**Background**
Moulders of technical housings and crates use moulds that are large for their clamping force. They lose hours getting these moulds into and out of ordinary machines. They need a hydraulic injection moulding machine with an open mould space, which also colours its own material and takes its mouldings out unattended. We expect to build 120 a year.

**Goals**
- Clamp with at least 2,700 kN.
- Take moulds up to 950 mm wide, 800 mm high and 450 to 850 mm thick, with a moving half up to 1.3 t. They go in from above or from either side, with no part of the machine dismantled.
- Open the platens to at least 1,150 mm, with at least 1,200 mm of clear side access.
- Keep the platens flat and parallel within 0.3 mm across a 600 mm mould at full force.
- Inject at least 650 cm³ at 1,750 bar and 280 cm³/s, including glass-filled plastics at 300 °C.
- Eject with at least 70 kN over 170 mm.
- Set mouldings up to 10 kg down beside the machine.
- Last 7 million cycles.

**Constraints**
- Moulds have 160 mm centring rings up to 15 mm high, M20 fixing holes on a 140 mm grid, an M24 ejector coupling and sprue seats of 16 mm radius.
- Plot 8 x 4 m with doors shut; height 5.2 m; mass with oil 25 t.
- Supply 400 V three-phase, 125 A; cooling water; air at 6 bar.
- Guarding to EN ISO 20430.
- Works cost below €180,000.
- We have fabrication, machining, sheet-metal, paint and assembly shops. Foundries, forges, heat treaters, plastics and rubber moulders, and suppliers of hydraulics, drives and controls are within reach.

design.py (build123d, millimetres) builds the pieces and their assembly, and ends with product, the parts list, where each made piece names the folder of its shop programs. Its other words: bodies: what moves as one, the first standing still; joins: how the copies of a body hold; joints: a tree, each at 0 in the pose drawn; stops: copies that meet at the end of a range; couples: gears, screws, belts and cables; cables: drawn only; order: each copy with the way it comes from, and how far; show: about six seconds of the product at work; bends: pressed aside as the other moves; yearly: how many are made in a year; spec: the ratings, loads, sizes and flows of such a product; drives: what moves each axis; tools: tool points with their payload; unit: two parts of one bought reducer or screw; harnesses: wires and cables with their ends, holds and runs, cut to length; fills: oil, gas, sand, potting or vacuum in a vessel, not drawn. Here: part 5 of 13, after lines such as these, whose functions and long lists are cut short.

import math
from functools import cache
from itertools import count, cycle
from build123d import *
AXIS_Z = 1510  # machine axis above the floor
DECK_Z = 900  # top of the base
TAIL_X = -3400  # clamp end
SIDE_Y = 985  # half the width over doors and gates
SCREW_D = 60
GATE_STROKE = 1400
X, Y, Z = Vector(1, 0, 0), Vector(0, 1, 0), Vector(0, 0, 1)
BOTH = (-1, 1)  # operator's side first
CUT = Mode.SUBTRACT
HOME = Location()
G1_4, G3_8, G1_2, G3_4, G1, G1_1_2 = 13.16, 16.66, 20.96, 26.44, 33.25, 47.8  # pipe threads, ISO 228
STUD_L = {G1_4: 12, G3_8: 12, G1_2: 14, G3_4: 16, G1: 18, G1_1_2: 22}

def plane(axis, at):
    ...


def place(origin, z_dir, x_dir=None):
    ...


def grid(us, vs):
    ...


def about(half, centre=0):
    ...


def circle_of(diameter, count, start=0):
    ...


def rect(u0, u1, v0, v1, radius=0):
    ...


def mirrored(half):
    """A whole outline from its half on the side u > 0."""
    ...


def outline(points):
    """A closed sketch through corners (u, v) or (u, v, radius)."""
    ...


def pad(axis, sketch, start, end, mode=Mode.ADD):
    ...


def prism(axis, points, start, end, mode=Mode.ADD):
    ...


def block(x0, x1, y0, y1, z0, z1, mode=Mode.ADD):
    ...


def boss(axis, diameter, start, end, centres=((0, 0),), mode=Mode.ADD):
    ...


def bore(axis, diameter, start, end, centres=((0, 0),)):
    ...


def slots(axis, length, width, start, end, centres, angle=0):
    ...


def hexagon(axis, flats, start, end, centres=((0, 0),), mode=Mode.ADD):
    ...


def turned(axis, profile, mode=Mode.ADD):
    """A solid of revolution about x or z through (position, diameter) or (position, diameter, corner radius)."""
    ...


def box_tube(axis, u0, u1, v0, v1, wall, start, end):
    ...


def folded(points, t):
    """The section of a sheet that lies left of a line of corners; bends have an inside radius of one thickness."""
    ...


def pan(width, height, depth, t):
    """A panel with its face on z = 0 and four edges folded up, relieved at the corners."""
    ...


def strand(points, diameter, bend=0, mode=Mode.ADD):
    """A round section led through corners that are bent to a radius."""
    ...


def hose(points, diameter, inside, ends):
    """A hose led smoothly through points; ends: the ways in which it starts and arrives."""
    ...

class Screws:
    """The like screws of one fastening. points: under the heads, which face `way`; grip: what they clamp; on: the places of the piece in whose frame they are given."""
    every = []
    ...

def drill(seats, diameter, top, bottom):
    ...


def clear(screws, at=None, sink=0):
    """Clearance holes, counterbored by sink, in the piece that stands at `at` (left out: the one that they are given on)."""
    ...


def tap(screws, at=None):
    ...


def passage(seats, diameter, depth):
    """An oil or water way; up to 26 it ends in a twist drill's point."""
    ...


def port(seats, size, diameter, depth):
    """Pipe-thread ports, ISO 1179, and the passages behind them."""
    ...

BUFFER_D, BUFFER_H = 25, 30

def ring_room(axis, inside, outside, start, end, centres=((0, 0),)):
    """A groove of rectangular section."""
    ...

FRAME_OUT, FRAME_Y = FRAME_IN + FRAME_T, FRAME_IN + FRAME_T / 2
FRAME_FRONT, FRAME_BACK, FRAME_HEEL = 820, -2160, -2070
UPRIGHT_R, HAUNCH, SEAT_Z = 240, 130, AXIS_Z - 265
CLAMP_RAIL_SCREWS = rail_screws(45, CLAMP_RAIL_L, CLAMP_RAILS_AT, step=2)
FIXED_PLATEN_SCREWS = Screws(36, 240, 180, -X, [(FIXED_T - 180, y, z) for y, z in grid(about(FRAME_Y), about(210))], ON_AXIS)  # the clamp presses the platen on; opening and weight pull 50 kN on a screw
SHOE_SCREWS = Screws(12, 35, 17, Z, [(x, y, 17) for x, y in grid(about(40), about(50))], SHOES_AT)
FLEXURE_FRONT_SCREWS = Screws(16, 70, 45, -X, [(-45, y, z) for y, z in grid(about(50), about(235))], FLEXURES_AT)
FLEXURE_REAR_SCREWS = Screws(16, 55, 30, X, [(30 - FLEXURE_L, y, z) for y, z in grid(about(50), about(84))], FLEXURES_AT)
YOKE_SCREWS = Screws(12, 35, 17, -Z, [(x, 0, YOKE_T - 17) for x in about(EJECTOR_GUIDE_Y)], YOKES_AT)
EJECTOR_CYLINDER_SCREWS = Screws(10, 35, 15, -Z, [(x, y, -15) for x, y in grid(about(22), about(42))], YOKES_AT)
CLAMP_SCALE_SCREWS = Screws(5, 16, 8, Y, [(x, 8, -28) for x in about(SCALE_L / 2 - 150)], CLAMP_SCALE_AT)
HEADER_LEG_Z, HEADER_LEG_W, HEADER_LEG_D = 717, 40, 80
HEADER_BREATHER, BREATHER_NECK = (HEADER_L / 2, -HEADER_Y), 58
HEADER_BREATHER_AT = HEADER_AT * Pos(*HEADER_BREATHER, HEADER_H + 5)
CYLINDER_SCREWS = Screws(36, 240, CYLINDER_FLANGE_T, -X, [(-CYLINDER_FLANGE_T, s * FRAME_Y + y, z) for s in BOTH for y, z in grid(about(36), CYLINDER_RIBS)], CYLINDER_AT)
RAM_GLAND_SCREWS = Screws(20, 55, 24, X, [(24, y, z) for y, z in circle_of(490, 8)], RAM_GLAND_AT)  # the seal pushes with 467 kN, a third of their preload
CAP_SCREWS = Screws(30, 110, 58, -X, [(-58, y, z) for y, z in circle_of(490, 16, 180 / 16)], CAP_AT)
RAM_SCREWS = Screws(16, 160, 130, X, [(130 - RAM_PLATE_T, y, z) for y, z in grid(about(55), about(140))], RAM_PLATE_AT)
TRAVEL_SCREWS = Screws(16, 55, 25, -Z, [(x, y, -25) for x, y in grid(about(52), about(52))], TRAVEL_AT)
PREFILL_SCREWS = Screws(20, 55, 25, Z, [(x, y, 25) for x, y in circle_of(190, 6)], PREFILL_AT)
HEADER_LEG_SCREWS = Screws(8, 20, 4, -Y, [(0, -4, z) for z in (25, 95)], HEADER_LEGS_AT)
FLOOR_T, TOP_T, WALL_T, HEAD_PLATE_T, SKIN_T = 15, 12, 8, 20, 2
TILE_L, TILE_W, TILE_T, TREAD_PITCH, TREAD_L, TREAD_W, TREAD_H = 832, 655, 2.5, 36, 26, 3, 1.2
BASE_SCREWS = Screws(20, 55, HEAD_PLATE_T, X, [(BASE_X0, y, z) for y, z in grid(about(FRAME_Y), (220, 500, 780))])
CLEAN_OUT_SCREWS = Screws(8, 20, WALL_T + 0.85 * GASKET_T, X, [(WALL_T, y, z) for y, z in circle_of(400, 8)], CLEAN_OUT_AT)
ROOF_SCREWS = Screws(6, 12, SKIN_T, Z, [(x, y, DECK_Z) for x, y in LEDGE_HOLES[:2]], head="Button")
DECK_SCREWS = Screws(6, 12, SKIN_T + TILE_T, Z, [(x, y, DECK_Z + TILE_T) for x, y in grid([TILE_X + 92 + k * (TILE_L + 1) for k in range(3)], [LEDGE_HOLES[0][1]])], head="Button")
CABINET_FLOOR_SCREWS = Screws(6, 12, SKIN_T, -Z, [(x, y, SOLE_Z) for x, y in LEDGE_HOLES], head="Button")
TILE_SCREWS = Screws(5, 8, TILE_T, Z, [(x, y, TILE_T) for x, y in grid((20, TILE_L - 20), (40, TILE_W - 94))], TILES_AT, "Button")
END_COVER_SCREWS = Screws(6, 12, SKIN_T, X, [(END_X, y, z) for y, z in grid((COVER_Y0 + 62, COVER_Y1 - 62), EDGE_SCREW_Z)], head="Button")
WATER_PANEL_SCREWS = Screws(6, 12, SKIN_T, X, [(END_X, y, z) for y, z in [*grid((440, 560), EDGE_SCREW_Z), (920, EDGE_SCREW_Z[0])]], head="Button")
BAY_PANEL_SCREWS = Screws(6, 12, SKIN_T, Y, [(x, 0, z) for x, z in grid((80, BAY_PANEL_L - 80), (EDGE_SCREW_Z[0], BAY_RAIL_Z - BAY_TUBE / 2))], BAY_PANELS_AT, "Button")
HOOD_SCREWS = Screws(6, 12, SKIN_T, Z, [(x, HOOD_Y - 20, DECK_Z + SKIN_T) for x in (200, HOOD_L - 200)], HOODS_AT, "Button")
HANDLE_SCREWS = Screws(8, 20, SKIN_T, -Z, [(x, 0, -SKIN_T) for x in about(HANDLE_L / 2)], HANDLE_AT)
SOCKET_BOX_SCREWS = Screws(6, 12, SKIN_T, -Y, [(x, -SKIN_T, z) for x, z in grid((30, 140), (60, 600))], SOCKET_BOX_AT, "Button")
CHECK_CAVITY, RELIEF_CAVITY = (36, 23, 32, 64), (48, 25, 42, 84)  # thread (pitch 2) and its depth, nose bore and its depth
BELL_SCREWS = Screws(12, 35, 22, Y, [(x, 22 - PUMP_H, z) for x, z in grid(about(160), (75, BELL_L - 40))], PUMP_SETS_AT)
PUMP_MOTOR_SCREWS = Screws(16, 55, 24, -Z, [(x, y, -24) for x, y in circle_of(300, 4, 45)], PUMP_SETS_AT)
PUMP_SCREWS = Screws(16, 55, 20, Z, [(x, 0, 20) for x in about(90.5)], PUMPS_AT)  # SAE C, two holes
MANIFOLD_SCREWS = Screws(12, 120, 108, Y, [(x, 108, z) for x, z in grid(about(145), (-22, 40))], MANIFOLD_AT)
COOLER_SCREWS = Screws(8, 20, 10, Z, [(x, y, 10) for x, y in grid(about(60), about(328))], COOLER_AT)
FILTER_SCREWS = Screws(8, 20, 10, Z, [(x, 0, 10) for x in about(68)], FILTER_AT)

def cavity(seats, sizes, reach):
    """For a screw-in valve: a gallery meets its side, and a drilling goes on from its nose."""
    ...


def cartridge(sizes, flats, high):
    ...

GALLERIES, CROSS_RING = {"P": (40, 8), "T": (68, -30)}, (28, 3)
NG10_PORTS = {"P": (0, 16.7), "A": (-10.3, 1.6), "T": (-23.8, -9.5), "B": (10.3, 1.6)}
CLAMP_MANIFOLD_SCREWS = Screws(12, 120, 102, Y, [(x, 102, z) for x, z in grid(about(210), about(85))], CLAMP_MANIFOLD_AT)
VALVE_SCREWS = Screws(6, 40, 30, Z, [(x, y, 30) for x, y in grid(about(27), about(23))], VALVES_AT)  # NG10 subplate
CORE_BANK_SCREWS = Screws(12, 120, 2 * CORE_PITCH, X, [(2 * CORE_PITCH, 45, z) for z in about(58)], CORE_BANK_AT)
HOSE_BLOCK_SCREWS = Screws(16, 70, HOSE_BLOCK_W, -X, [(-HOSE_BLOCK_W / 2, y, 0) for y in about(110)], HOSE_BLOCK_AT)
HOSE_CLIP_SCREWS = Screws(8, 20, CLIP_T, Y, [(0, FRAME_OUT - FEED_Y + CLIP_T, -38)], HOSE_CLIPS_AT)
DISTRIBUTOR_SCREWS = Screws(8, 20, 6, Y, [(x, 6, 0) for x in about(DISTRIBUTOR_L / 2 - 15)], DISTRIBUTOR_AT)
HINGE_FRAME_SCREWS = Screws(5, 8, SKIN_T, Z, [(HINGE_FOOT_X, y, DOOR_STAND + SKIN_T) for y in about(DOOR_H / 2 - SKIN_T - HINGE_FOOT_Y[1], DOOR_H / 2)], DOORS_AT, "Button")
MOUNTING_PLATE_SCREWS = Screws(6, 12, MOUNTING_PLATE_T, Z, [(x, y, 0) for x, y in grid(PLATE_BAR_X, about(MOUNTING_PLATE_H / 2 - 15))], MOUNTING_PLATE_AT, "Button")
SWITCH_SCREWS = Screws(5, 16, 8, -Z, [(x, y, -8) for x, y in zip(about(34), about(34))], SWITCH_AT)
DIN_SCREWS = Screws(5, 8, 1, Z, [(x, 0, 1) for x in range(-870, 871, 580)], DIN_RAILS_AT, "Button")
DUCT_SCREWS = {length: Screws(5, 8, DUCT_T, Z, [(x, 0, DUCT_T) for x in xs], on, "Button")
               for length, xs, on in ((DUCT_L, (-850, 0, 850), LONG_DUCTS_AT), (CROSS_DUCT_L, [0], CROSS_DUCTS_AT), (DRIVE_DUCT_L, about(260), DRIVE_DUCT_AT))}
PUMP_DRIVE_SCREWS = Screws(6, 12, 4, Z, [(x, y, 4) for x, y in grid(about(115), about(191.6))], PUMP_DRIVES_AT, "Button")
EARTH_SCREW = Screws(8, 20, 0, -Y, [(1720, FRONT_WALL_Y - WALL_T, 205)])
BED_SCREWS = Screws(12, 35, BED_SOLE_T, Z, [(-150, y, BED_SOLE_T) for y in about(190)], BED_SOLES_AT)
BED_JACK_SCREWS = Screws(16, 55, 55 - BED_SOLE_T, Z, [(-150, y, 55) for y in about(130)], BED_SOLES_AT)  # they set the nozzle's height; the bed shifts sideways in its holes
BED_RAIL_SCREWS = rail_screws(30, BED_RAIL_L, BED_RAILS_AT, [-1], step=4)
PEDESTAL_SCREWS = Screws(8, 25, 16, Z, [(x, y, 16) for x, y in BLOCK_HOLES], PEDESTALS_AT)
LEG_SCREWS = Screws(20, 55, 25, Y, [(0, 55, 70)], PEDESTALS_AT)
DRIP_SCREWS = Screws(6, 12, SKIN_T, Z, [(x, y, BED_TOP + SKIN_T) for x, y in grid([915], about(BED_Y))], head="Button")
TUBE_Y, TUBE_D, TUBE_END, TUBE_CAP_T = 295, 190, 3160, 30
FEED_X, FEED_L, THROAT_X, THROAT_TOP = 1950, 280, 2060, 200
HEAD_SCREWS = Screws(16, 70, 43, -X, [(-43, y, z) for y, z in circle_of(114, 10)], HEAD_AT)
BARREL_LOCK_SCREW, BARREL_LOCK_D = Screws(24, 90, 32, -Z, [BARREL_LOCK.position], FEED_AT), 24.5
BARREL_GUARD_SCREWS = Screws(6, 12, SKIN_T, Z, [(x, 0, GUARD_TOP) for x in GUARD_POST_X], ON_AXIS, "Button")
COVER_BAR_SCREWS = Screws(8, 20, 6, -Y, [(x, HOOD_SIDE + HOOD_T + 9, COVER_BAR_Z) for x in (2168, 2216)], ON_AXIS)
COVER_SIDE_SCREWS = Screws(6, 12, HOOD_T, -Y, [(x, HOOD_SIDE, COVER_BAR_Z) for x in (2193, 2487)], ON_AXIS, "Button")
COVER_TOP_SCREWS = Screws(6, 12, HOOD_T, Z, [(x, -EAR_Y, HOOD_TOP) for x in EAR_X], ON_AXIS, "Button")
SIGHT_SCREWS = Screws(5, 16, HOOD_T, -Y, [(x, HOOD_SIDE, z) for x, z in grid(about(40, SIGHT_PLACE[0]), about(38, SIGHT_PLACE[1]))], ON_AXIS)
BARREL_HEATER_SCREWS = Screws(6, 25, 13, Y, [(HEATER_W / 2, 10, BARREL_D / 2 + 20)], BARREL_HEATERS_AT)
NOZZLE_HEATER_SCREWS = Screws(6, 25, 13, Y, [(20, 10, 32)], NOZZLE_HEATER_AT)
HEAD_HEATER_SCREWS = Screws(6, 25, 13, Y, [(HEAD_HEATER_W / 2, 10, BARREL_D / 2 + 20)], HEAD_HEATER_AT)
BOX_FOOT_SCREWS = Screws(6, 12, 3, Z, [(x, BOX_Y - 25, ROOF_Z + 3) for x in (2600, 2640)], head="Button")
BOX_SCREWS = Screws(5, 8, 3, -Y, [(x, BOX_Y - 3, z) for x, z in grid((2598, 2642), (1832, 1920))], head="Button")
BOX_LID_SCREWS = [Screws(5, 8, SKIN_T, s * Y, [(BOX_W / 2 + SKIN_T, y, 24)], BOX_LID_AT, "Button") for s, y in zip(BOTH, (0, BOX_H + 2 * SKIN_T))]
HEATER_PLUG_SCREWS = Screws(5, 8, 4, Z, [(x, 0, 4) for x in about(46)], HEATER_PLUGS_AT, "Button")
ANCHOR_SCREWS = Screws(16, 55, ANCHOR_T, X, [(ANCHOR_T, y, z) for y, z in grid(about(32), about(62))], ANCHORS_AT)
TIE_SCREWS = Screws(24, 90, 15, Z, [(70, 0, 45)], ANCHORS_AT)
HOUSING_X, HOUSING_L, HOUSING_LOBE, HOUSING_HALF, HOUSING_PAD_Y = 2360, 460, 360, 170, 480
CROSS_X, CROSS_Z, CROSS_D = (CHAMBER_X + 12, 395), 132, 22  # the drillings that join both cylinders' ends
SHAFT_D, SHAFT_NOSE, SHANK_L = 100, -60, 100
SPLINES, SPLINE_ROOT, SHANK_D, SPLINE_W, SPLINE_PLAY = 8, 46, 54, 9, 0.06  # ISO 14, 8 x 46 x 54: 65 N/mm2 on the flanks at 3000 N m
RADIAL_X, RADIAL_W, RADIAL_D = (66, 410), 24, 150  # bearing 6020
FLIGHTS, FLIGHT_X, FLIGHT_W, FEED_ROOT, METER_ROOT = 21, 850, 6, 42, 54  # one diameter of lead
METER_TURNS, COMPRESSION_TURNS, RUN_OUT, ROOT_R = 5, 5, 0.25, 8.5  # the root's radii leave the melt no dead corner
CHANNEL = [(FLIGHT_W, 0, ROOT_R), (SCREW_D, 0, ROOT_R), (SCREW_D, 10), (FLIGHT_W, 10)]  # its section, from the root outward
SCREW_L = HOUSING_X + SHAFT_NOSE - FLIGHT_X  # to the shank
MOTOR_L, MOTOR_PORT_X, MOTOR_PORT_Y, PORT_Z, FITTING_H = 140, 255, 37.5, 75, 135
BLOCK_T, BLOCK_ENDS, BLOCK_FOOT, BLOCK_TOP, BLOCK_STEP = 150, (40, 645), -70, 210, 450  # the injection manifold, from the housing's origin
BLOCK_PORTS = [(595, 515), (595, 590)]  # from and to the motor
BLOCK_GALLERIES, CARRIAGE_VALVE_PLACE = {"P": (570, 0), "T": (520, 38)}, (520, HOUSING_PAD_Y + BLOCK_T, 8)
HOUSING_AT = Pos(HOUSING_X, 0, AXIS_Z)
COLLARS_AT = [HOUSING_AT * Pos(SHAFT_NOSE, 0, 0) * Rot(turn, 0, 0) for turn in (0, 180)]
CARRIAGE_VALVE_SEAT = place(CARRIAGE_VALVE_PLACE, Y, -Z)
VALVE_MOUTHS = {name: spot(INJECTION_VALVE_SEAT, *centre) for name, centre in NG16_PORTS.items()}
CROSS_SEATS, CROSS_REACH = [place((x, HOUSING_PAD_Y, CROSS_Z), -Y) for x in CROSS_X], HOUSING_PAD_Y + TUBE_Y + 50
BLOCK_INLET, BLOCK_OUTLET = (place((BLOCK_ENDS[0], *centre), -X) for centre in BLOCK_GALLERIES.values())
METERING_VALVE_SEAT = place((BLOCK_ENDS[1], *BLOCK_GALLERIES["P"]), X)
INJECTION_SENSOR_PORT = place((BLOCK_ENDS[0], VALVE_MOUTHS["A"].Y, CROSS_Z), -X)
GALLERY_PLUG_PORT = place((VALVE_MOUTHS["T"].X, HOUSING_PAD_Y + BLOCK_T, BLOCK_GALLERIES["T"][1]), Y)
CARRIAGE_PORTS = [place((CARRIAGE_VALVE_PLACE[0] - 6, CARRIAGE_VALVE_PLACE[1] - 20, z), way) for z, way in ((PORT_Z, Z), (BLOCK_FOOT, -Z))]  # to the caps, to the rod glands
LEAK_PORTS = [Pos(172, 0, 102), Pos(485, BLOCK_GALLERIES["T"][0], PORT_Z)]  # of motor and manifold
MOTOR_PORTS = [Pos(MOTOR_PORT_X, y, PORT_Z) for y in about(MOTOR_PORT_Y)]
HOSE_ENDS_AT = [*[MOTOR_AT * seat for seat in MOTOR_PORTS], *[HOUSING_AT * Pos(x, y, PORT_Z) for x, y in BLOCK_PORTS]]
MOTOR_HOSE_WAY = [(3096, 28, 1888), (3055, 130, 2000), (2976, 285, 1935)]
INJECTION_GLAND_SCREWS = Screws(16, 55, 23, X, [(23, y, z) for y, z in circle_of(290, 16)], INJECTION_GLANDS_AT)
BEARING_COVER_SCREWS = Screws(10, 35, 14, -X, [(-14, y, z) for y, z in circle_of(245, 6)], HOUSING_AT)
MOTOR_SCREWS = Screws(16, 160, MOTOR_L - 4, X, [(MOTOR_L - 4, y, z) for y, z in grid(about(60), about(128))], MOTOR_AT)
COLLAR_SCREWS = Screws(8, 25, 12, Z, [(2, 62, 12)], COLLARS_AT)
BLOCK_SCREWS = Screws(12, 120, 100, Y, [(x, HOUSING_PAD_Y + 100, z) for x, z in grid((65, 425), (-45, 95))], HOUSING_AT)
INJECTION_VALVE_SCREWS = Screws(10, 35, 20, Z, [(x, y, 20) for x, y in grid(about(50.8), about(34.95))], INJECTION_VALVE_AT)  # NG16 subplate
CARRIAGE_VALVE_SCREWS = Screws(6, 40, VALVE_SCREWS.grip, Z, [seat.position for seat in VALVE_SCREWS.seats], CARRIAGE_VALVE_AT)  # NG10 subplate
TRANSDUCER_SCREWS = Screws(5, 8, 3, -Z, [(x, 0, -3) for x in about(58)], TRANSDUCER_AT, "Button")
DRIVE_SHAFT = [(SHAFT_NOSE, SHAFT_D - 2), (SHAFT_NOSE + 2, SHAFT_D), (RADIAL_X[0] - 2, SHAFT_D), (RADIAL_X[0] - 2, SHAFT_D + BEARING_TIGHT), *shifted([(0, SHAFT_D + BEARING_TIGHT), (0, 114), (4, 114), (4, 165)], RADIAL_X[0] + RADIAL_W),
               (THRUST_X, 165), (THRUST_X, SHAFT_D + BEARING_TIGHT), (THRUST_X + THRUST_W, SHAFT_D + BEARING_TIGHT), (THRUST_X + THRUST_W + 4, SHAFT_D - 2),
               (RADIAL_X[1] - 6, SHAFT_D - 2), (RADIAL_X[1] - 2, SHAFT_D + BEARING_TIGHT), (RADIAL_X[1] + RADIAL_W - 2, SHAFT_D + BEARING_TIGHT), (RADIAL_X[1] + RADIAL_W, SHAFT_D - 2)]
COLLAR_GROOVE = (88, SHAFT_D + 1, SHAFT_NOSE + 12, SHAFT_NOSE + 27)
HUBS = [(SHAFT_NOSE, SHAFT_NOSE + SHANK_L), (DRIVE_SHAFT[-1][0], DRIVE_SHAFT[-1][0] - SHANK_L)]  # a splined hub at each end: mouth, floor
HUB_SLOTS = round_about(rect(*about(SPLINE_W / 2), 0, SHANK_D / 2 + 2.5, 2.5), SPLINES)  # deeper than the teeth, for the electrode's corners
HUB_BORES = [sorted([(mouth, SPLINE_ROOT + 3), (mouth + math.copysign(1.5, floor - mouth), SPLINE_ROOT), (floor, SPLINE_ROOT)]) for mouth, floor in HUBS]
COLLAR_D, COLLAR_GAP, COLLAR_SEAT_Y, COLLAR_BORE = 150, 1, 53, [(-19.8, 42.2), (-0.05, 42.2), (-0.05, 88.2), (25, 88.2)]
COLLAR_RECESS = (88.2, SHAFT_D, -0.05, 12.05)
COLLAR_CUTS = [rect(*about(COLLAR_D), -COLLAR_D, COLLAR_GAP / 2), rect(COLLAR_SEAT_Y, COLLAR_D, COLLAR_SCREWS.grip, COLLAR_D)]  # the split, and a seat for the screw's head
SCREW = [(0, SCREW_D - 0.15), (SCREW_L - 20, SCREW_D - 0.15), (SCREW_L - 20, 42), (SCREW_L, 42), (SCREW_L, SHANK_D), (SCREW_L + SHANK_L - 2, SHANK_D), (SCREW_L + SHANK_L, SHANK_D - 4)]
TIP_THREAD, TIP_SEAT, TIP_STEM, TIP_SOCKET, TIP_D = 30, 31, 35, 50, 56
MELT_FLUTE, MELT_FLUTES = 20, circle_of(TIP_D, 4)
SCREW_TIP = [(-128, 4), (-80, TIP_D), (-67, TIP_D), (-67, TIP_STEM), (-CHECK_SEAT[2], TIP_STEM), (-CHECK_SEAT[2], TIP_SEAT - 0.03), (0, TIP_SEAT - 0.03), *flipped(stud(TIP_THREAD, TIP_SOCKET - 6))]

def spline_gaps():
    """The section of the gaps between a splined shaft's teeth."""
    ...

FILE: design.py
def make_drive_shaft():
    with BuildPart() as shaft:
        turned("x", DRIVE_SHAFT)
        ring_room("x", *COLLAR_GROOVE)
        for hub in HUB_BORES:
            turned("x", hub, CUT)
        for slot, hub in grid(HUB_SLOTS, HUBS):
            prism("x", slot, *hub, CUT)
    return shaft.part


def screw_channel(turns, start, end):
    """A stretch of the channel, whose root goes from one diameter to another."""
    steps, section = round(24 * turns), outline(CHANNEL)
    with BuildPart(mode=Mode.PRIVATE) as channel:
        loft([Rot(-360 * turns * k / steps, 0, 0) * Pos(SCREW_D * turns * k / steps, (start + (end - start) * k / steps) / 2) * section for k in range(steps + 1)], clean=False)
    return channel.part


def make_screw():  # left-handed flights, so that the melt's drag tightens the tip's right-hand thread
    compression = [METER_ROOT + (FEED_ROOT - METER_ROOT) * k / COMPRESSION_TURNS for k in range(COMPRESSION_TURNS + 1)]
    roots = [METER_ROOT] * (METER_TURNS + 1) + compression + [FEED_ROOT] * (FLIGHTS - METER_TURNS - COMPRESSION_TURNS)
    stretches = [*[screw_channel(1, *ends) for ends in zip(roots, roots[1:])], screw_channel(RUN_OUT, FEED_ROOT, SCREW_D + 2)]
    channel = [Pos((k - 1) * SCREW_D - 1, 0, 0) * stretch for k, stretch in enumerate(stretches)]
    with BuildPart() as screw:
        turned("x", SCREW)
        pad("x", spline_gaps(), SCREW_L, SCREW_L + SHANK_L, CUT)
        bore("x", TIP_THREAD, 0, TIP_SOCKET)
        for turns in (channel[::2], channel[1::2]):
            add(turns, mode=CUT, clean=False)
    return screw.part


def make_screw_tip():
    with BuildPart() as tip:
        turned("x", SCREW_TIP)
        bore("x", MELT_FLUTE, SCREW_TIP[0][0], SCREW_TIP[2][0], MELT_FLUTES)
    return tip.part


def make_collar_half():
    with BuildPart() as half:
        boss("x", COLLAR_D, COLLAR_BORE[0][0], COLLAR_BORE[-1][0])
        turned("x", COLLAR_BORE, CUT)
        ring_room("x", *COLLAR_RECESS)
        for cut in COLLAR_CUTS:
            prism("x", cut, *about(COLLAR_D), CUT)
        clear(COLLAR_SCREWS)
        tap(COLLAR_SCREWS, COLLARS_AT[0])
    return half.part


def make_screw_motor_case():
    with BuildPart() as case:
        turned("x", [(-26, RADIAL_D - 0.05), (0, RADIAL_D - 0.05), (0, 330), (MOTOR_L, 330, 6), (MOTOR_L, 200, 8), (205, 185, 8)])
        for s in BOTH:
            block(0, 68, s * 125, s * 170, -170, 170, CUT)
        prism("z", rect(200, MOTOR_PORT_X + 38, -85, 85, 10), -62, PORT_Z)
        turned("x", [(-26, 130), (-20, 130), (-20, SHANK_D + 0.1), (40, SHANK_D + 0.1), (40, 90.1), (120, 90.1)], CUT)
        boss("z", 34, 60, LEAK_PORTS[0].position.Z, [(LEAK_PORTS[0].position.X, 0)])
        port(MOTOR_PORTS, G1, 25, 60)
        port(LEAK_PORTS[:1], G3_8, 10, 40)
        clear(MOTOR_SCREWS, sink=4)
    return case.part


def make_screw_motor_shaft():
    mouth, floor = (x - HOUSING_L for x in HUBS[1])
    with BuildPart() as shaft:
        turned("x", [(floor + 4, SHANK_D - 4), (floor + 6, SHANK_D), (40, SHANK_D), (40, 90), (120, 90)])
        pad("x", spline_gaps(), floor, mouth + 4, CUT)
    return shaft.part


def make_injection_manifold():
    (front, back), (pressure_y, pressure_z), (tank_y, tank_z), (_, face, valve_z) = BLOCK_ENDS, *BLOCK_GALLERIES.values(), CARRIAGE_VALVE_PLACE
    with BuildPart() as manifold:
        prism("y", [(front, BLOCK_FOOT), (back, BLOCK_FOOT), (back, PORT_Z), (BLOCK_STEP, PORT_Z), (BLOCK_STEP, BLOCK_TOP), (front, BLOCK_TOP)], HOUSING_PAD_Y, face)
        port([BLOCK_INLET], G1, 25, back - front)
        port([BLOCK_OUTLET], G1_1_2, 32, BLOCK_PORTS[0][0] + 15 - front)
        port([GALLERY_PLUG_PORT], G1, 25, face - tank_y)
        port([INJECTION_SENSOR_PORT], G1_2, 18, VALVE_MOUTHS["A"].X + 4 - front)
        cavity([METERING_VALVE_SEAT], RELIEF_CAVITY, RELIEF_CAVITY[3])
        for centre, floor in zip(BLOCK_PORTS, (tank_z, pressure_z)):
            port([Pos(*centre, PORT_Z)], G1, 25, PORT_Z - floor)
        port(LEAK_PORTS[1:], G3_8, 10.5, PORT_Z - tank_z)
        passage(CROSS_SEATS, 20, VALVE_MOUTHS["A"].Y + 4 - HOUSING_PAD_Y)
        drill(CROSS_SEATS, CROSS_RING[0] + 2 * CROSS_RING[1], 0, -0.8 * CROSS_RING[1])
        for name, floor in (("P", pressure_z), ("T", tank_z), ("A", CROSS_Z - 4), ("B", CROSS_Z - 4)):
            passage([Pos(VALVE_MOUTHS[name])], 17.5, BLOCK_TOP - floor)
        for names, diameter in ((("X", "Y"), 4), (("F5", "F6"), 6)):  # blind: the valve is piloted from within
            drill([Pos(VALVE_MOUTHS[name]) for name in names], diameter, 0, -15)
        for side, floor in (("P", pressure_y), ("T", tank_y), ("A", face - 24), ("B", face - 24)):
            passage([CARRIAGE_VALVE_SEAT * Pos(*NG10_PORTS[side])], 10.5, face - floor)
        for seat, size in zip(CARRIAGE_PORTS, (G1_2, G3_8)):
            port([seat], size, 12.5, abs(seat.position.Z - valve_z) - 10)
        clear(BLOCK_SCREWS, sink=BLOCK_T)
        tap_mounts(TIE_MOUNTS_AT[10:], HOUSING_AT)
        tap(INJECTION_VALVE_SCREWS, HOUSING_AT)
        tap(CARRIAGE_VALVE_SCREWS, HOUSING_AT)
        tap(FIELD_BOX_SCREWS, HOUSING_AT)
        bore("z", 12, BLOCK_TOP - 24, BLOCK_TOP, [(255, HOUSING_PAD_Y + BLOCK_T / 2)])  # for an eye bolt
    return manifold.part


def make_metering_valve():
    depth = RELIEF_CAVITY[3]
    with BuildPart() as valve:
        cartridge(RELIEF_CAVITY, 55, 20)
        turned("z", [(20, 20), (24, 20), (24, 45), (78, 45), (78, 22), (90, 22)])
        block(-14, 14, 0, 52, 36, 66)
        bore("z", 26, -depth, 12 - depth)
    return valve.part


def make_injection_valve():
    with BuildPart() as valve:
        block(-77, 77, -47, 47, 0, 92)
        block(-102, 102, -35, 35, 10, 80)
        block(-34, 34, -23, 23, 92, 138)
        boss("x", 44, -106, 106, [(0, 115)])
        for x in about(62):
            block(*about(14, x), -14, 14, 130, 175)
        clear(INJECTION_VALVE_SCREWS, sink=72)
    return valve.part


def make_screw_transducer():
    with BuildPart() as transducer:
        block(-66, 66, -18, 18, -3, 0)
        prism("x", rect(-18, 18, -55, -1, 5), -38, 38)
        boss("x", 18, 38, 70, [(0, -35)])
        clear(TRANSDUCER_SCREWS)
    return transducer.part


def make_hose_end():
    with BuildPart() as end:
        turned("z", [(-18, G1), (60, G1), (60, 43), (FITTING_H, 43)])
        hexagon("z", 46, 0, 14)
        hexagon("z", 50, 26, 54)
        turned("z", [(-18, 20), (FITTING_H - 5, 20), (FITTING_H - 5, 36), (FITTING_H, 36)], CUT)
    return end.part


def make_motor_hose():
    start, end = (at.position + Z * (FITTING_H - 5) for at in HOSE_ENDS_AT[::2])
    with BuildPart() as line:
        hose([start, *MOTOR_HOSE_WAY, end], 36, 20, (Z, -Z))
    return line.part


ELBOW_REACH, TEE_REACH, LINK_DROP = 105, 75, 85


def port_stub(length):
    boss("x", G1_2, -STUD_L[G1_2], length)
    hexagon("x", 30, 0, 14)
    hexagon("x", 36, 28, 52)


def ferrule(x):
    boss("z", 33, -LINK_DROP, -35, [(x, 0)])
    bore("z", 26, -LINK_DROP, 5 - LINK_DROP, [(x, 0)])


def make_elbow_hose_end():
    with BuildPart() as end:
        port_stub(55)
        strand([(50, 0, 0), (ELBOW_REACH, 0, 0), (ELBOW_REACH, 0, -45)], 18, 30)
        ferrule(ELBOW_REACH)
        strand([(-14, 0, 0), (ELBOW_REACH, 0, 0), (ELBOW_REACH, 0, -LINK_DROP)], 12, 30, CUT)
    return end.part


def make_tee_hose_end():
    with BuildPart() as end:
        port_stub(140)
        hexagon("x", 36, 98, 122)
        block(*about(14, TEE_REACH), -14, 14, -36, 14)
        ferrule(TEE_REACH)
        bore("x", 12, -14, 140)
        bore("z", 11, -LINK_DROP, 0, [(TEE_REACH, 0)])
    return end.part


def make_link_hose():
    with BuildPart() as line:
        hose([(ELBOW_REACH, -TUBE_Y, 5 - LINK_DROP), (104, -258, -200), (97, -80, -303), (85, 165, -225), (TEE_REACH, TUBE_Y, 5 - LINK_DROP)], 26, 12, (-Z, Z))
    return line.part


# ---------------------------------------------------------------- Hopper slide, dosing unit and loaders

HOPPER_Y, DRAIN_Y = -200, -365
SLIDE_BED_T, SLIDE_HALF, SLIDE_T, SLIDE_Y0, SLIDE_Y1, GIB_W = 20, 65, 15, -60, 240, 19
GIB_L, GIB_SECTION = 670, [(SLIDE_HALF + x, z) for x, z in ((0, 0), (GIB_W, 0), (GIB_W, 25), (-12, 25), (-12, SLIDE_T + 0.2), (0, SLIDE_T + 0.2))]
SPOUT_D, SPOUT_L, SPOUT_SLANT = 60, 215, 44
THROAT_SLOT, THROAT_BAR = (50, 20), 5  # the bar keeps fingers from the screw while the hopper stands over the drain; 0.2 kg/s pass it
RISER_H, NECK_PLATE_T, NECK_H, NECK_HALF = 105, 15, 205, 72
SLIDE_RISER = (90, 8, RISER_H)
FEEDER_X, FEEDER_TOP = -412, 165  # the colour hopper, from the neck
HOPPER_FOOT, HOPPER_FLANGE_T = 55, 3
HOPPERS = ((142, 132, 210), (102, 132, 215))  # half width, shoulder and rim of the main and the colour hopper
LOADER_RISER_H, LOADER_BASE_H, LOADER_BODY_H, LOADER_D, LOADER_INLET = 105, 190, 195, 205, (185, 280)

SLIDE_BED_AT = Pos(THROAT_X, 0, AXIS_Z + THROAT_TOP + SLIDE_BED_T)
SLIDE_AT = SLIDE_BED_AT * Pos(0, HOPPER_Y, 0)
GIBS_AT = [SLIDE_BED_AT * Rot(0, 0, turn) for turn in (0, 180)]
SLIDE_STOP_Y = (DRAIN_Y + SLIDE_Y0 - BUFFER_D / 2, SLIDE_Y1 + BUFFER_D / 2)
SLIDE_LOCK = (38, 190)  # a clamping lever that bears on the bed and lifts the plate against its gibs
NECK_AT = SLIDE_AT * Pos(0, 0, SLIDE_T + RISER_H + NECK_PLATE_T)
SLIDE_HANDLE_AT = NECK_AT * place((0, -150, -NECK_PLATE_T / 2), -Y, X)
HOPPERS_AT = [NECK_AT * Pos(0, 0, NECK_H + HOPPER_FLANGE_T), NECK_AT * Pos(FEEDER_X, 0, FEEDER_TOP + HOPPER_FLANGE_T)]
LIDS_AT = [at * Pos(0, 0, size[2] + SKIN_T) for at, size in zip(HOPPERS_AT, HOPPERS)]
LOADERS_AT = [LIDS_AT[0] * Rot(0, 0, 135), LIDS_AT[1] * Pos(0, 0, LOADER_RISER_H) * Rot(0, 0, -25)]
QUARTERS = [Rot(0, 0, turn) for turn in range(0, 360, 90)]
SLIDE_BED_SCREWS = Screws(10, 35, 9, Z, [(x, y, 9 - SLIDE_BED_T) for x, y in grid(about(35), about(85))], SLIDE_BED_AT)
GIB_SCREWS = Screws(6, 40, 25, Z, [(SLIDE_HALF + GIB_W / 2, y, 25) for y in (-300, 0, 300)], [Pos(0, -90, 0) * at for at in GIBS_AT])
NECK_SCREWS = Screws(8, 25, NECK_PLATE_T, -Z, [(x, y, -NECK_PLATE_T) for x, y in grid(about(60), about(60))], NECK_AT)
SLIDE_HANDLE_SCREWS = Screws(6, 40, 28, Z, [(x, 0, 28) for x in about(58)], SLIDE_HANDLE_AT)
HOPPER_SCREWS = Screws(6, 12, HOPPER_FLANGE_T, Z, [(x, y, 0) for x, y in grid(about(42), about(42))], HOPPERS_AT, "Button")
LOADER_SCREWS = Screws(6, 12, SKIN_T, -Z, [(x, y, -SKIN_T) for x, y in circle_of(130, 3, 15)], LIDS_AT, "Button")


def make_slide_bed():
    with BuildPart() as bed:
        block(*about(SLIDE_HALF + GIB_W), SLIDE_STOP_Y[0] - 15, SLIDE_STOP_Y[1] + 15, -SLIDE_BED_T, 0)
        slots("z", *THROAT_SLOT, -SLIDE_BED_T, 0, grid(about((THROAT_SLOT[1] + THROAT_BAR) / 2), [0]), 90)
        bore("z", 52, -SLIDE_BED_T, 0, [(0, DRAIN_Y)])
        bore("z", 8, -SLIDE_BED_T, 0, grid([0], SLIDE_STOP_Y))
        clear(SLIDE_BED_SCREWS, sink=SLIDE_BED_T)
        tap(GIB_SCREWS, SLIDE_BED_AT)
    return bed.part


def make_drain_spout():
    with BuildPart() as spout:
        boss("z", SPOUT_D, -SPOUT_L, SPOUT_D)
        bore("z", SPOUT_D - 2 * SKIN_T, -SPOUT_L, SPOUT_D)
        split(bisect_by=Plane.XY.rotated((SPOUT_SLANT, 0, 0)), keep=Keep.BOTTOM)
    return spout.part


def make_slide_gib():
    with BuildPart() as gib:
        prism("y", GIB_SECTION, *about(GIB_L / 2))
        clear(GIB_SCREWS)
    return gib.part


def make_slide_plate():
    with BuildPart() as plate:
        block(*about(SLIDE_HALF - 0.15), SLIDE_Y0, SLIDE_Y1, 0, SLIDE_T)
        bore("z", 56, 0, SLIDE_T)
        bore("z", 12, 0, SLIDE_T, [SLIDE_LOCK])
    return plate.part


def make_neck_plate():
    with BuildPart() as plate:
        prism("z", rect(-80, 80, -150, 80, 5), -NECK_PLATE_T, 0)
        bore("z", 70, -NECK_PLATE_T, 0)
        clear(NECK_SCREWS)
        tap(SLIDE_HANDLE_SCREWS, NECK_AT)
    return plate.part


def make_slide_handle():
    with BuildPart() as handle:
        prism("y", mirrored([(75, 0), (72, 85, 18)]), -16, 16)
        prism("y", mirrored([(44, 0), (44, 58, 10)]), -16, 16, CUT)
        clear(SLIDE_HANDLE_SCREWS, sink=60)
    return handle.part

def make_dosing_neck():
    with BuildPart() as neck:
        prism("z", rect(-80, 80, -80, 80, 5), 0, 15)
        for z, half in ((15, 48), (85, NECK_HALF)):
            with BuildSketch(Plane.XY.offset(z)):
                RectangleRounded(2 * half, 2 * half, 8)
        loft()
        prism("z", rect(*about(NECK_HALF), *about(NECK_HALF), 8), 85, NECK_H)
        prism("x", [(-32, 85), (32, 85), (32, 140), (0, 185), (-32, 140)], NECK_HALF - 6, NECK_HALF, CUT)  # sight glass
        prism("y", [(FEEDER_X - 62, FEEDER_TOP), (-NECK_HALF, FEEDER_TOP), (-NECK_HALF, 88), (-NECK_HALF - 50, 60, 20), (FEEDER_X + 70, 60, 20), (FEEDER_X - 62, 146)], -62, 62)  # the colour's feeder
        bore("z", 70, 0, NECK_H)
        bore("z", 70, 123, FEEDER_TOP, [(FEEDER_X, 0)])
        bore("x", 40, FEEDER_X + 20, 0, [(0, 120)])
        tap(NECK_SCREWS)
        tap(HOPPER_SCREWS, NECK_AT)
    return neck.part


def make_dosing_knob():
    with BuildPart() as knob:
        turned("z", [(0, 16), (12, 16), (12, 36), (26, 36, 4)])
        bore("z", 12, 12, 26, circle_of(42, 6))
    return knob.part


def make_hopper_flange():
    with BuildPart() as flange:
        prism("z", rect(*about(HOPPER_FOOT + 7), *about(HOPPER_FOOT + 7), 4), -HOPPER_FLANGE_T, 0)
        bore("z", 70, -HOPPER_FLANGE_T, 0)
        clear(HOPPER_SCREWS)
    return flange.part


def make_hopper_side(half, shoulder, rim):
    """One of four walls that meet corner to corner."""
    slope = Vector(0, half - HOPPER_FOOT, shoulder)
    inward = X.cross(slope).normalized()
    with BuildPart() as side:
        prism("x", folded([(HOPPER_FOOT, 0), (half, shoulder), (half, rim)], SKIN_T), *about(half - SKIN_T))
        foot, top = HOPPER_FOOT + SKIN_T * inward.Y - 0.1, half + SKIN_T * inward.Y - 0.4
        for s in BOTH:
            trim = outline([(s * foot, 0), (s * half, 0), (s * half, slope.length + 2), (s * top, slope.length + 2), (s * top, slope.length)])
            extrude(Plane(origin=(0, HOPPER_FOOT, 0), x_dir=X, z_dir=inward) * trim, amount=2 * SKIN_T, both=True, mode=CUT)
    return side.part


def make_hopper_lid(half):
    outside = half + 2 * SKIN_T
    with BuildPart() as tray:
        pan(2 * outside, 2 * outside, 18, SKIN_T)
    with BuildPart() as lid:
        with Locations(place((-outside, outside, 0), -Z, X)):
            add(tray.part)
        bore("z", 100, -SKIN_T, 0)
        clear(LOADER_SCREWS)
    return lid.part


def make_lid_latch():
    with BuildPart() as latch:
        prism("x", [(0, -75), (10, -75), (15, -40), (8, -20), (8, 3), (-8, 3), (-8, 0), (4.5, 0), (4.5, -25), (0, -25)], -10, 10)
    return latch.part


def make_loader_riser():
    with BuildPart() as riser:
        turned("z", [(0, 150), (14, 150), (14, 110), (LOADER_RISER_H - 6, 175), (LOADER_RISER_H - 6, 190), (LOADER_RISER_H, 190)])
        bore("z", 100, 0, LOADER_RISER_H)
        tap(LOADER_SCREWS)
    return riser.part


def make_loader_base():
    with BuildPart() as base:
        turned("z", [(0, 190), (10, 190), (10, 172), (78, 172, 6), (92, 140, 6), (LOADER_BASE_H - 25, LOADER_D + 10, 20), (LOADER_BASE_H, LOADER_D + 10)])
        turned("z", [(0, 100), (92, 100), (LOADER_BASE_H, LOADER_D - 4)], CUT)
        tap(LOADER_SCREWS, LOADERS_AT[0])
    return base.part


def make_loader_body():
    top = LOADER_BASE_H + LOADER_BODY_H
    with BuildPart() as body:
        turned("z", [(LOADER_BASE_H, LOADER_D), (top - 14, LOADER_D), (top - 14, LOADER_D + 18, 4), (top, LOADER_D + 18, 4)])
        boss("x", 42, 0, LOADER_INLET[0], [(0, LOADER_INLET[1])])
        bore("z", LOADER_D - 4, LOADER_BASE_H, top)
        bore("x", 38, 0, LOADER_INLET[0], [(0, LOADER_INLET[1])])
    return body.part


def make_loader_head():
    with BuildPart() as head:
        turned("z", [(0, LOADER_D + 10), (70, LOADER_D + 10, 15), (78, 165), (190, 160, 30)])
    return head.part


def make_loader_control():
    with BuildPart() as control:
        prism("x", rect(-282, -195, 30, 168, 8), 0, 42)
        block(0, 20, -195, -86, 40, 60)
        boss("x", 20, 42, 54, [(-222, 128)])
    return control.part


def make_loader_valve():
    with BuildPart() as valve:
        block(-10, 10, -130, -86, 50, 70)
        prism("y", rect(-90, 45, 50, 135, 6), -185, -120)
        prism("y", rect(-50, 55, 135, 210, 6), -165, -125)
        boss("x", 36, -170, -90, [(-165, 112)])
    return valve.part


# ---------------------------------------------------------------- What lies on the deck

TREAD_Z = DECK_Z + TILE_T + TREAD_H
WAND_X, WAND_Y, WAND_L, WAND_D = 2010, -355, 1440, 40
TRAY_L, TRAY_W, TRAY_H = 364, 290, 95
TERMINAL_AT = Pos(1785, -590, TREAD_Z) * Rot(0, 0, -30)
TERMINAL_FACE, TERMINAL_SCREEN, SCREEN_SINK = place((-13, 0, 156), (112, 0, 54), Y), (130, 75), 6
TRAY_AT = Pos(2796, -935, TREAD_Z)


def make_suction_wand():
    air = [(25, 8 - WAND_D / 2)]
    with BuildPart() as wand:
        boss("x", WAND_D, 0, WAND_L)
        boss("x", 16, 250, WAND_L - 110, air)
        bore("x", WAND_D - 3, 0, WAND_L)
        bore("x", 13, 0, WAND_L, air)
        strand([(WAND_L + x, 0, z) for x, z in ((-15, 17), (36, 17), (36, -17), (-15, -17))], 4, 15)
    return wand.part


def keypad(face, columns, rows, width, height):
    with BuildSketch(Plane(face), mode=Mode.PRIVATE) as keys, Locations(*grid(columns, rows)):
        RectangleRounded(width, height, 2)
    extrude(keys.sketch, amount=1, both=True)


def make_dosing_terminal():
    with BuildPart() as terminal:
        prism("y", [(0, 0), (0, 20), (14, 100, 10), (-40, 212, 6), (-125, 212, 6), (-125, 0)], -115, 115)
        with Locations(TERMINAL_FACE):
            Box(*[size + 8 for size in TERMINAL_SCREEN], 2 * SCREEN_SINK, mode=CUT)
        keypad(TERMINAL_FACE, [s * x for s, x in grid(BOTH, range(81, 104, 11))], range(-30, 31, 20), 8, 14)
        boss("y", 14, 115, 125, [(-15, 115)])  # the knob that locks its tilt
        boss("y", 32, 125, 141, [(-15, 115)])
    return terminal.part


def make_screen(width, height):
    with BuildPart() as screen:
        block(*about(width / 2), *about(height / 2), 0, 1.5)
    return screen.part


def make_tray():
    with BuildPart() as tray:
        prism("y", folded([(0, TRAY_H), (0, 0), (TRAY_L, 0), (TRAY_L, TRAY_H)], SKIN_T), 0, TRAY_W)
    return tray.part


def make_tray_rest():
    step = (TRAY_L - 2 * SKIN_T) / 6
    with BuildPart() as rest:
        prism("y", folded([(SKIN_T + k * step, TRAY_H - 5 - 50 * (k % 2)) for k in range(7)], SKIN_T), 0, TRAY_W)
    return rest.part


# ---------------------------------------------------------------- Clamp guards and gates
# Pieces for both sides are drawn for the operator's side, about their middle in x, and turned round for the rear.

BOW_Z = 2100  # height of the centre about which covers and gates are curved
COVER_Y, COVER_R, COVER_FOOT, COVER_TOP = 862, 3800, 894, 1988
COVER_SEAMS = (TAIL_X + SKIN_T, -2260, -1400)
RIB_T, RIB_W, GUARD_FOOT_T = 6, 60, 10
OUTRIGGER_W, OUTRIGGER_Z0, OUTRIGGER_Z1, OUTRIGGER_END = 100, 702, 852, 205
SKIRT_Y, SKIRT_L = 670, 1800
TRACK_Y, TRACK_W, TRACK_T, WHEEL_D, WHEEL_W = 574, 33, 3, 47, 25.6  # the wheels have 1.4 of side play
WHEEL_Z = OUTRIGGER_Z1 + TRACK_T + WHEEL_D / 2
TRACK_OUT, TRACK_IN, TRACK_TOP, TRACK_LIP = *about(TRACK_W / 2, -TRACK_Y), OUTRIGGER_Z1 + 2 * TRACK_T + WHEEL_D + 0.4, 16
TRACK_SECTION = folded([(TRACK_OUT, OUTRIGGER_Z1 + TRACK_LIP), (TRACK_OUT, OUTRIGGER_Z1), (TRACK_IN, OUTRIGGER_Z1), (TRACK_IN, TRACK_TOP), (TRACK_OUT, TRACK_TOP), (TRACK_OUT, TRACK_TOP - TRACK_LIP)], TRACK_T)
ROOF_L, ROOF_HALF = 897, 805
GATE_X0, GATE_X1, GATE_R, GATE_T, GATE_RIB_T, PANE_T = -1540, 182, 3400, 3, 8, 6
GATE_FACE = GATE_X1 + GATE_RIB_T
WINDOW_X, WINDOW_BAR_X = -1316, -500
GATE_FOOT, WINDOW_FOOT, WINDOW_TOP, GATE_TOP = 705, 905, 1992, 2205
GATE_FOOT_Y, GATE_LEG_Y, TOP_ROLLER_D, TOP_ROLLER_X = 770, 820, 26, -1460
HANGER_X, HANGER_W = (GATE_X0 + 40, GATE_X1 - 40), 40
GATE_STOP_X = (HANGER_X[1] + (HANGER_W + BUFFER_D) / 2, HANGER_X[0] - GATE_STROKE - (HANGER_W + BUFFER_D) / 2)
GATE_STOP_Y = 604
GATE_RIB_W, GATE_PLAY, GATE_WEB_Z = 60, 6, WINDOW_TOP + 60  # GATE_PLAY: to the fixed cover and the skirt
GATE_BAND_END = [(-SIDE_Y, WINDOW_TOP, 6), (-870, WINDOW_TOP), (-870, WINDOW_TOP + 30), (-GATE_LEG_Y, WINDOW_TOP + 30), (-GATE_LEG_Y, GATE_TOP), (-SIDE_Y, GATE_TOP, 6)]
GUARD_FLOOR_X, GUARD_FLOOR_HALF = FRAME_BACK - HAUNCH - 5, 560
FLOOR_HOSES = {  # their openings in the guard's floor
    "Closing hose": (-2830, -2720, -5, 50), "Opening hose": (-2410, -2360, -15, 80), "Force hose": (-2505, -2455, 355, 405),
    "Pilot hose": (-3150, -3110, 335, 375), "Clamp return hose": (-2680, -2620, 440, 500), "Overflow hose": (-2860, -2780, 325, 425),
}
COVER_L, GATE_L, TRACK_L = COVER_SEAMS[2] - COVER_SEAMS[0], GATE_X1 - GATE_X0, OUTRIGGER_END - COVER_SEAMS[0]


def both_sides(*xs):
    return [place((x, 0, 0), Z, -s * X) for s in BOTH for x in xs]


def bow_y(y, radius, z):
    return radius - math.sqrt(radius ** 2 - (BOW_Z - z) ** 2) - y


def bowed(y, radius, behind, thickness, z0, z1, square=True):
    """A curved strip that lies `behind` the outer face; its ends are square to the strip, or else level."""
    centre = Vector(radius - y, BOW_Z)
    ends = [centre + (Vector(bow_y(y, radius, z), z) - centre) * 1.1 for z in (z1, z0)]
    with BuildSketch(mode=Mode.PRIVATE) as strip:
        with Locations(centre):
            Circle(radius - behind)
            Circle(radius - behind - thickness, mode=CUT)
        Polygon(*([centre, *ends] if square else [(-y, z0), (0, z0), (0, z1), (-y, z1)]), align=None, mode=Mode.INTERSECT)
    return strip.sketch


OUTRIGGERS_AT = [HOME, place((0, 0, OUTRIGGER_Z0 + OUTRIGGER_Z1), -Z, X)]
COVERS_AT = both_sides(COVER_SEAMS[0] + COVER_L / 2)
COVER_RIBS_AT = both_sides(COVER_SEAMS[0] + RIB_T / 2, COVER_SEAMS[1], COVER_SEAMS[2] - RIB_T / 2)
GATES_AT = both_sides(GATE_X0 + GATE_L / 2)
SKIRTS_AT = both_sides(*[COVER_SEAMS[0] + SKIRT_L / 2 + k * (SKIRT_L + 2) for k in range(2)])
ROOFS_AT = [Pos(COVER_SEAMS[0] + ROOF_L / 2 + k * (ROOF_L + 2), 0, COVER_TOP) for k in range(2)]
TOP_ROLLERS_AT = [Pos(TOP_ROLLER_X, s * y, COVER_TOP) for s in BOTH for y in about((GATE_T + TOP_ROLLER_D) / 2 + 0.1, GATE_LEG_Y + GATE_T / 2)]
GATE_STOPS_AT = [Pos(x, s * GATE_STOP_Y, OUTRIGGER_Z1) for s in BOTH for x in GATE_STOP_X]
OUTRIGGER_SCREWS = Screws(20, 55, 6, -Y, [(0, -FRAME_OUT - 6, z) for z in about(40, (OUTRIGGER_Z0 + OUTRIGGER_Z1) / 2)], both_sides(-1950, 50))
SKIRT_SCREWS = Screws(6, 12, SKIN_T, -Z, [(x, -585, OUTRIGGER_Z0 - SKIN_T) for x in about(600)], SKIRTS_AT, "Button")
GUARD_FOOT_SCREWS = Screws(8, 20, GUARD_FOOT_T, Z, [(x, -540, OUTRIGGER_Z1 + GUARD_FOOT_T) for x in (-930, -310, 310, 930)], COVERS_AT)
GUARD_ROOF_SCREWS = Screws(6, 12, SKIN_T, Z, [(x, y, SKIN_T) for x, y in grid(about(380), about(ROOF_HALF - 12))], ROOFS_AT, "Button")
TAIL_SCREWS = Screws(6, 12, SKIN_T, -X, [(TAIL_X, s * round(-bow_y(COVER_Y, COVER_R, z) - 32), z) for s in BOTH for z in (1050, 1830)], head="Button")
GUARD_FLOOR_SCREWS = Screws(6, 12, SKIN_T, -Z, [(x, y, OUTRIGGER_Z0 - SKIN_T) for x, y in grid((TAIL_X + 200, GUARD_FLOOR_X - 200), about(GUARD_FLOOR_HALF - 15))], head="Button")


def make_outrigger():  # turned over, it serves the rear
    with BuildPart() as beam:
        box_tube("x", -FRAME_OUT - OUTRIGGER_W, -FRAME_OUT, OUTRIGGER_Z0, OUTRIGGER_Z1, 6, COVER_SEAMS[0], OUTRIGGER_END)
        clear(OUTRIGGER_SCREWS, HOME, sink=OUTRIGGER_W)
        for at in OUTRIGGERS_AT:
            drill([at.inverse() * buffer for buffer in GATE_STOPS_AT], 8, 0, -12)
            for screws in (SKIRT_SCREWS, GUARD_FOOT_SCREWS, GUARD_FLOOR_SCREWS, HEADER_LEG_SCREWS):
                tap(screws, at)
    return beam.part


def make_gate_track():  # a cold-formed section
    with BuildPart() as track:
        prism("x", TRACK_SECTION, *about(TRACK_L / 2))
    return track.part


def make_skirt():
    with BuildPart() as skirt:
        prism("x", folded([(-SKIRT_Y, WHEEL_Z - 15), (-SKIRT_Y, OUTRIGGER_Z0 - SKIN_T), (-565, OUTRIGGER_Z0 - SKIN_T)], SKIN_T), *about(SKIRT_L / 2))
        clear(SKIRT_SCREWS)
    return skirt.part


def make_cover_foot():
    with BuildPart() as foot:
        block(*about(COVER_L / 2), -555, -525, OUTRIGGER_Z1, OUTRIGGER_Z1 + GUARD_FOOT_T)
        clear(GUARD_FOOT_SCREWS)
    return foot.part


def make_cover_rib():
    sole = OUTRIGGER_Z1 + GUARD_FOOT_T
    with BuildPart() as rib:
        pad("x", bowed(COVER_Y, COVER_R, SKIN_T, RIB_W, 912, COVER_TOP - 40, square=False), *about(RIB_T / 2))
        prism("x", [(-640, 912), (-555, 912, 4), (-555, sole), (-525, sole), (-525, 980, 30), (-660, 980)], *about(RIB_T / 2))
        tap(TAIL_SCREWS, COVER_RIBS_AT[0])
    return rib.part


def make_cover_beam():
    with BuildPart() as beam:
        box_tube("x", -856, -776, COVER_TOP - 40, COVER_TOP, 4, *about(COVER_L / 2))
        for at in COVERS_AT:
            tap(GUARD_ROOF_SCREWS, at)
            drill([at.inverse() * roller for roller in TOP_ROLLERS_AT], 10, 0, -5)
    return beam.part


def make_cover_skin(length):
    with BuildPart() as skin:
        pad("x", bowed(COVER_Y, COVER_R, 0, SKIN_T, COVER_FOOT, COVER_TOP), *about(length / 2 - 1))
    return skin.part


def make_guard_roof():  # the header tank's breather stands in the rear sheet's hole, and the front one's lets warm air out
    half = ROOF_L / 2
    with BuildPart() as roof:
        prism("y", folded([(half, -30), (half, SKIN_T), (-half, SKIN_T), (-half, -30)], SKIN_T), *about(770))
        block(*about(half - 4.5), *about(ROOF_HALF), 0, SKIN_T)
        drill([ROOFS_AT[0].inverse() * HEADER_BREATHER_AT], BREATHER_NECK + 8, 50, 0)
        clear(GUARD_ROOF_SCREWS)
    return roof.part


def make_guard_floor():  # shuts the clamp's housing from below
    under = OUTRIGGER_Z0 - SKIN_T
    with BuildPart() as floor:
        prism("y", folded([(COVER_SEAMS[0] + 4, under + 30), (COVER_SEAMS[0] + 4, under), (GUARD_FLOOR_X, under), (GUARD_FLOOR_X, under + 30)], SKIN_T), *about(FRAME_OUT - HEADER_LEG_D - 5))
        block(COVER_SEAMS[0] + 8.5, GUARD_FLOOR_X - 4.5, *about(GUARD_FLOOR_HALF), under, OUTRIGGER_Z0)
        for opening in FLOOR_HOSES.values():
            prism("z", rect(*opening, 10), under, OUTRIGGER_Z0, CUT)
        clear(GUARD_FLOOR_SCREWS)
    return floor.part


def make_tail_panel():
    edge = [(-bow_y(COVER_Y, COVER_R, z), z) for z in (COVER_FOOT, AXIS_Z, COVER_TOP)]
    with BuildPart() as panel:
        with BuildSketch(plane("x", TAIL_X)):
            with BuildLine():
                Polyline(edge[2], (0, COVER_TOP), (0, OUTRIGGER_Z0), (edge[0][0], OUTRIGGER_Z0), edge[0])
                ThreePointArc(*edge)
            make_face()
            mirror(about=Plane.YZ)
        extrude(amount=SKIN_T, dir=X)
        clear(TAIL_SCREWS)
    return panel.part


def make_gate_top_band():  # with the guide strip it makes a closed box, which keeps the gate from twisting
    web = [(75 - SIDE_Y, WINDOW_TOP), (-GATE_LEG_Y - GATE_T, GATE_WEB_Z), (-GATE_LEG_Y - GATE_T, GATE_WEB_Z + 25)]
    with BuildPart() as band:
        prism("x", folded([(-GATE_LEG_Y, GATE_TOP), (-SIDE_Y, GATE_TOP), (-SIDE_Y, WINDOW_TOP), *web], GATE_T), *about(GATE_L / 2))
    return band.part


def make_gate_guide_strip():  # it runs between the top rollers
    with BuildPart() as strip:
        block(*about(GATE_L / 2), -GATE_LEG_Y - GATE_T, -GATE_LEG_Y, WINDOW_TOP + 4, GATE_TOP - GATE_T)
    return strip.part


def make_gate_foot_band():
    with BuildPart() as band:
        prism("x", folded([(-SKIRT_Y - 2 * GATE_PLAY, WINDOW_FOOT), (-GATE_FOOT_Y, WINDOW_FOOT), (-GATE_FOOT_Y, GATE_FOOT), (-SKIRT_Y - GATE_PLAY, GATE_FOOT)], GATE_T), *about(GATE_L / 2))
    return band.part


def make_gate_rib():
    with BuildPart() as rib:
        pad("x", bowed(SIDE_Y, GATE_R, PANE_T, GATE_RIB_W, WINDOW_FOOT, WINDOW_TOP, square=False), *about(GATE_RIB_T / 2))
    return rib.part
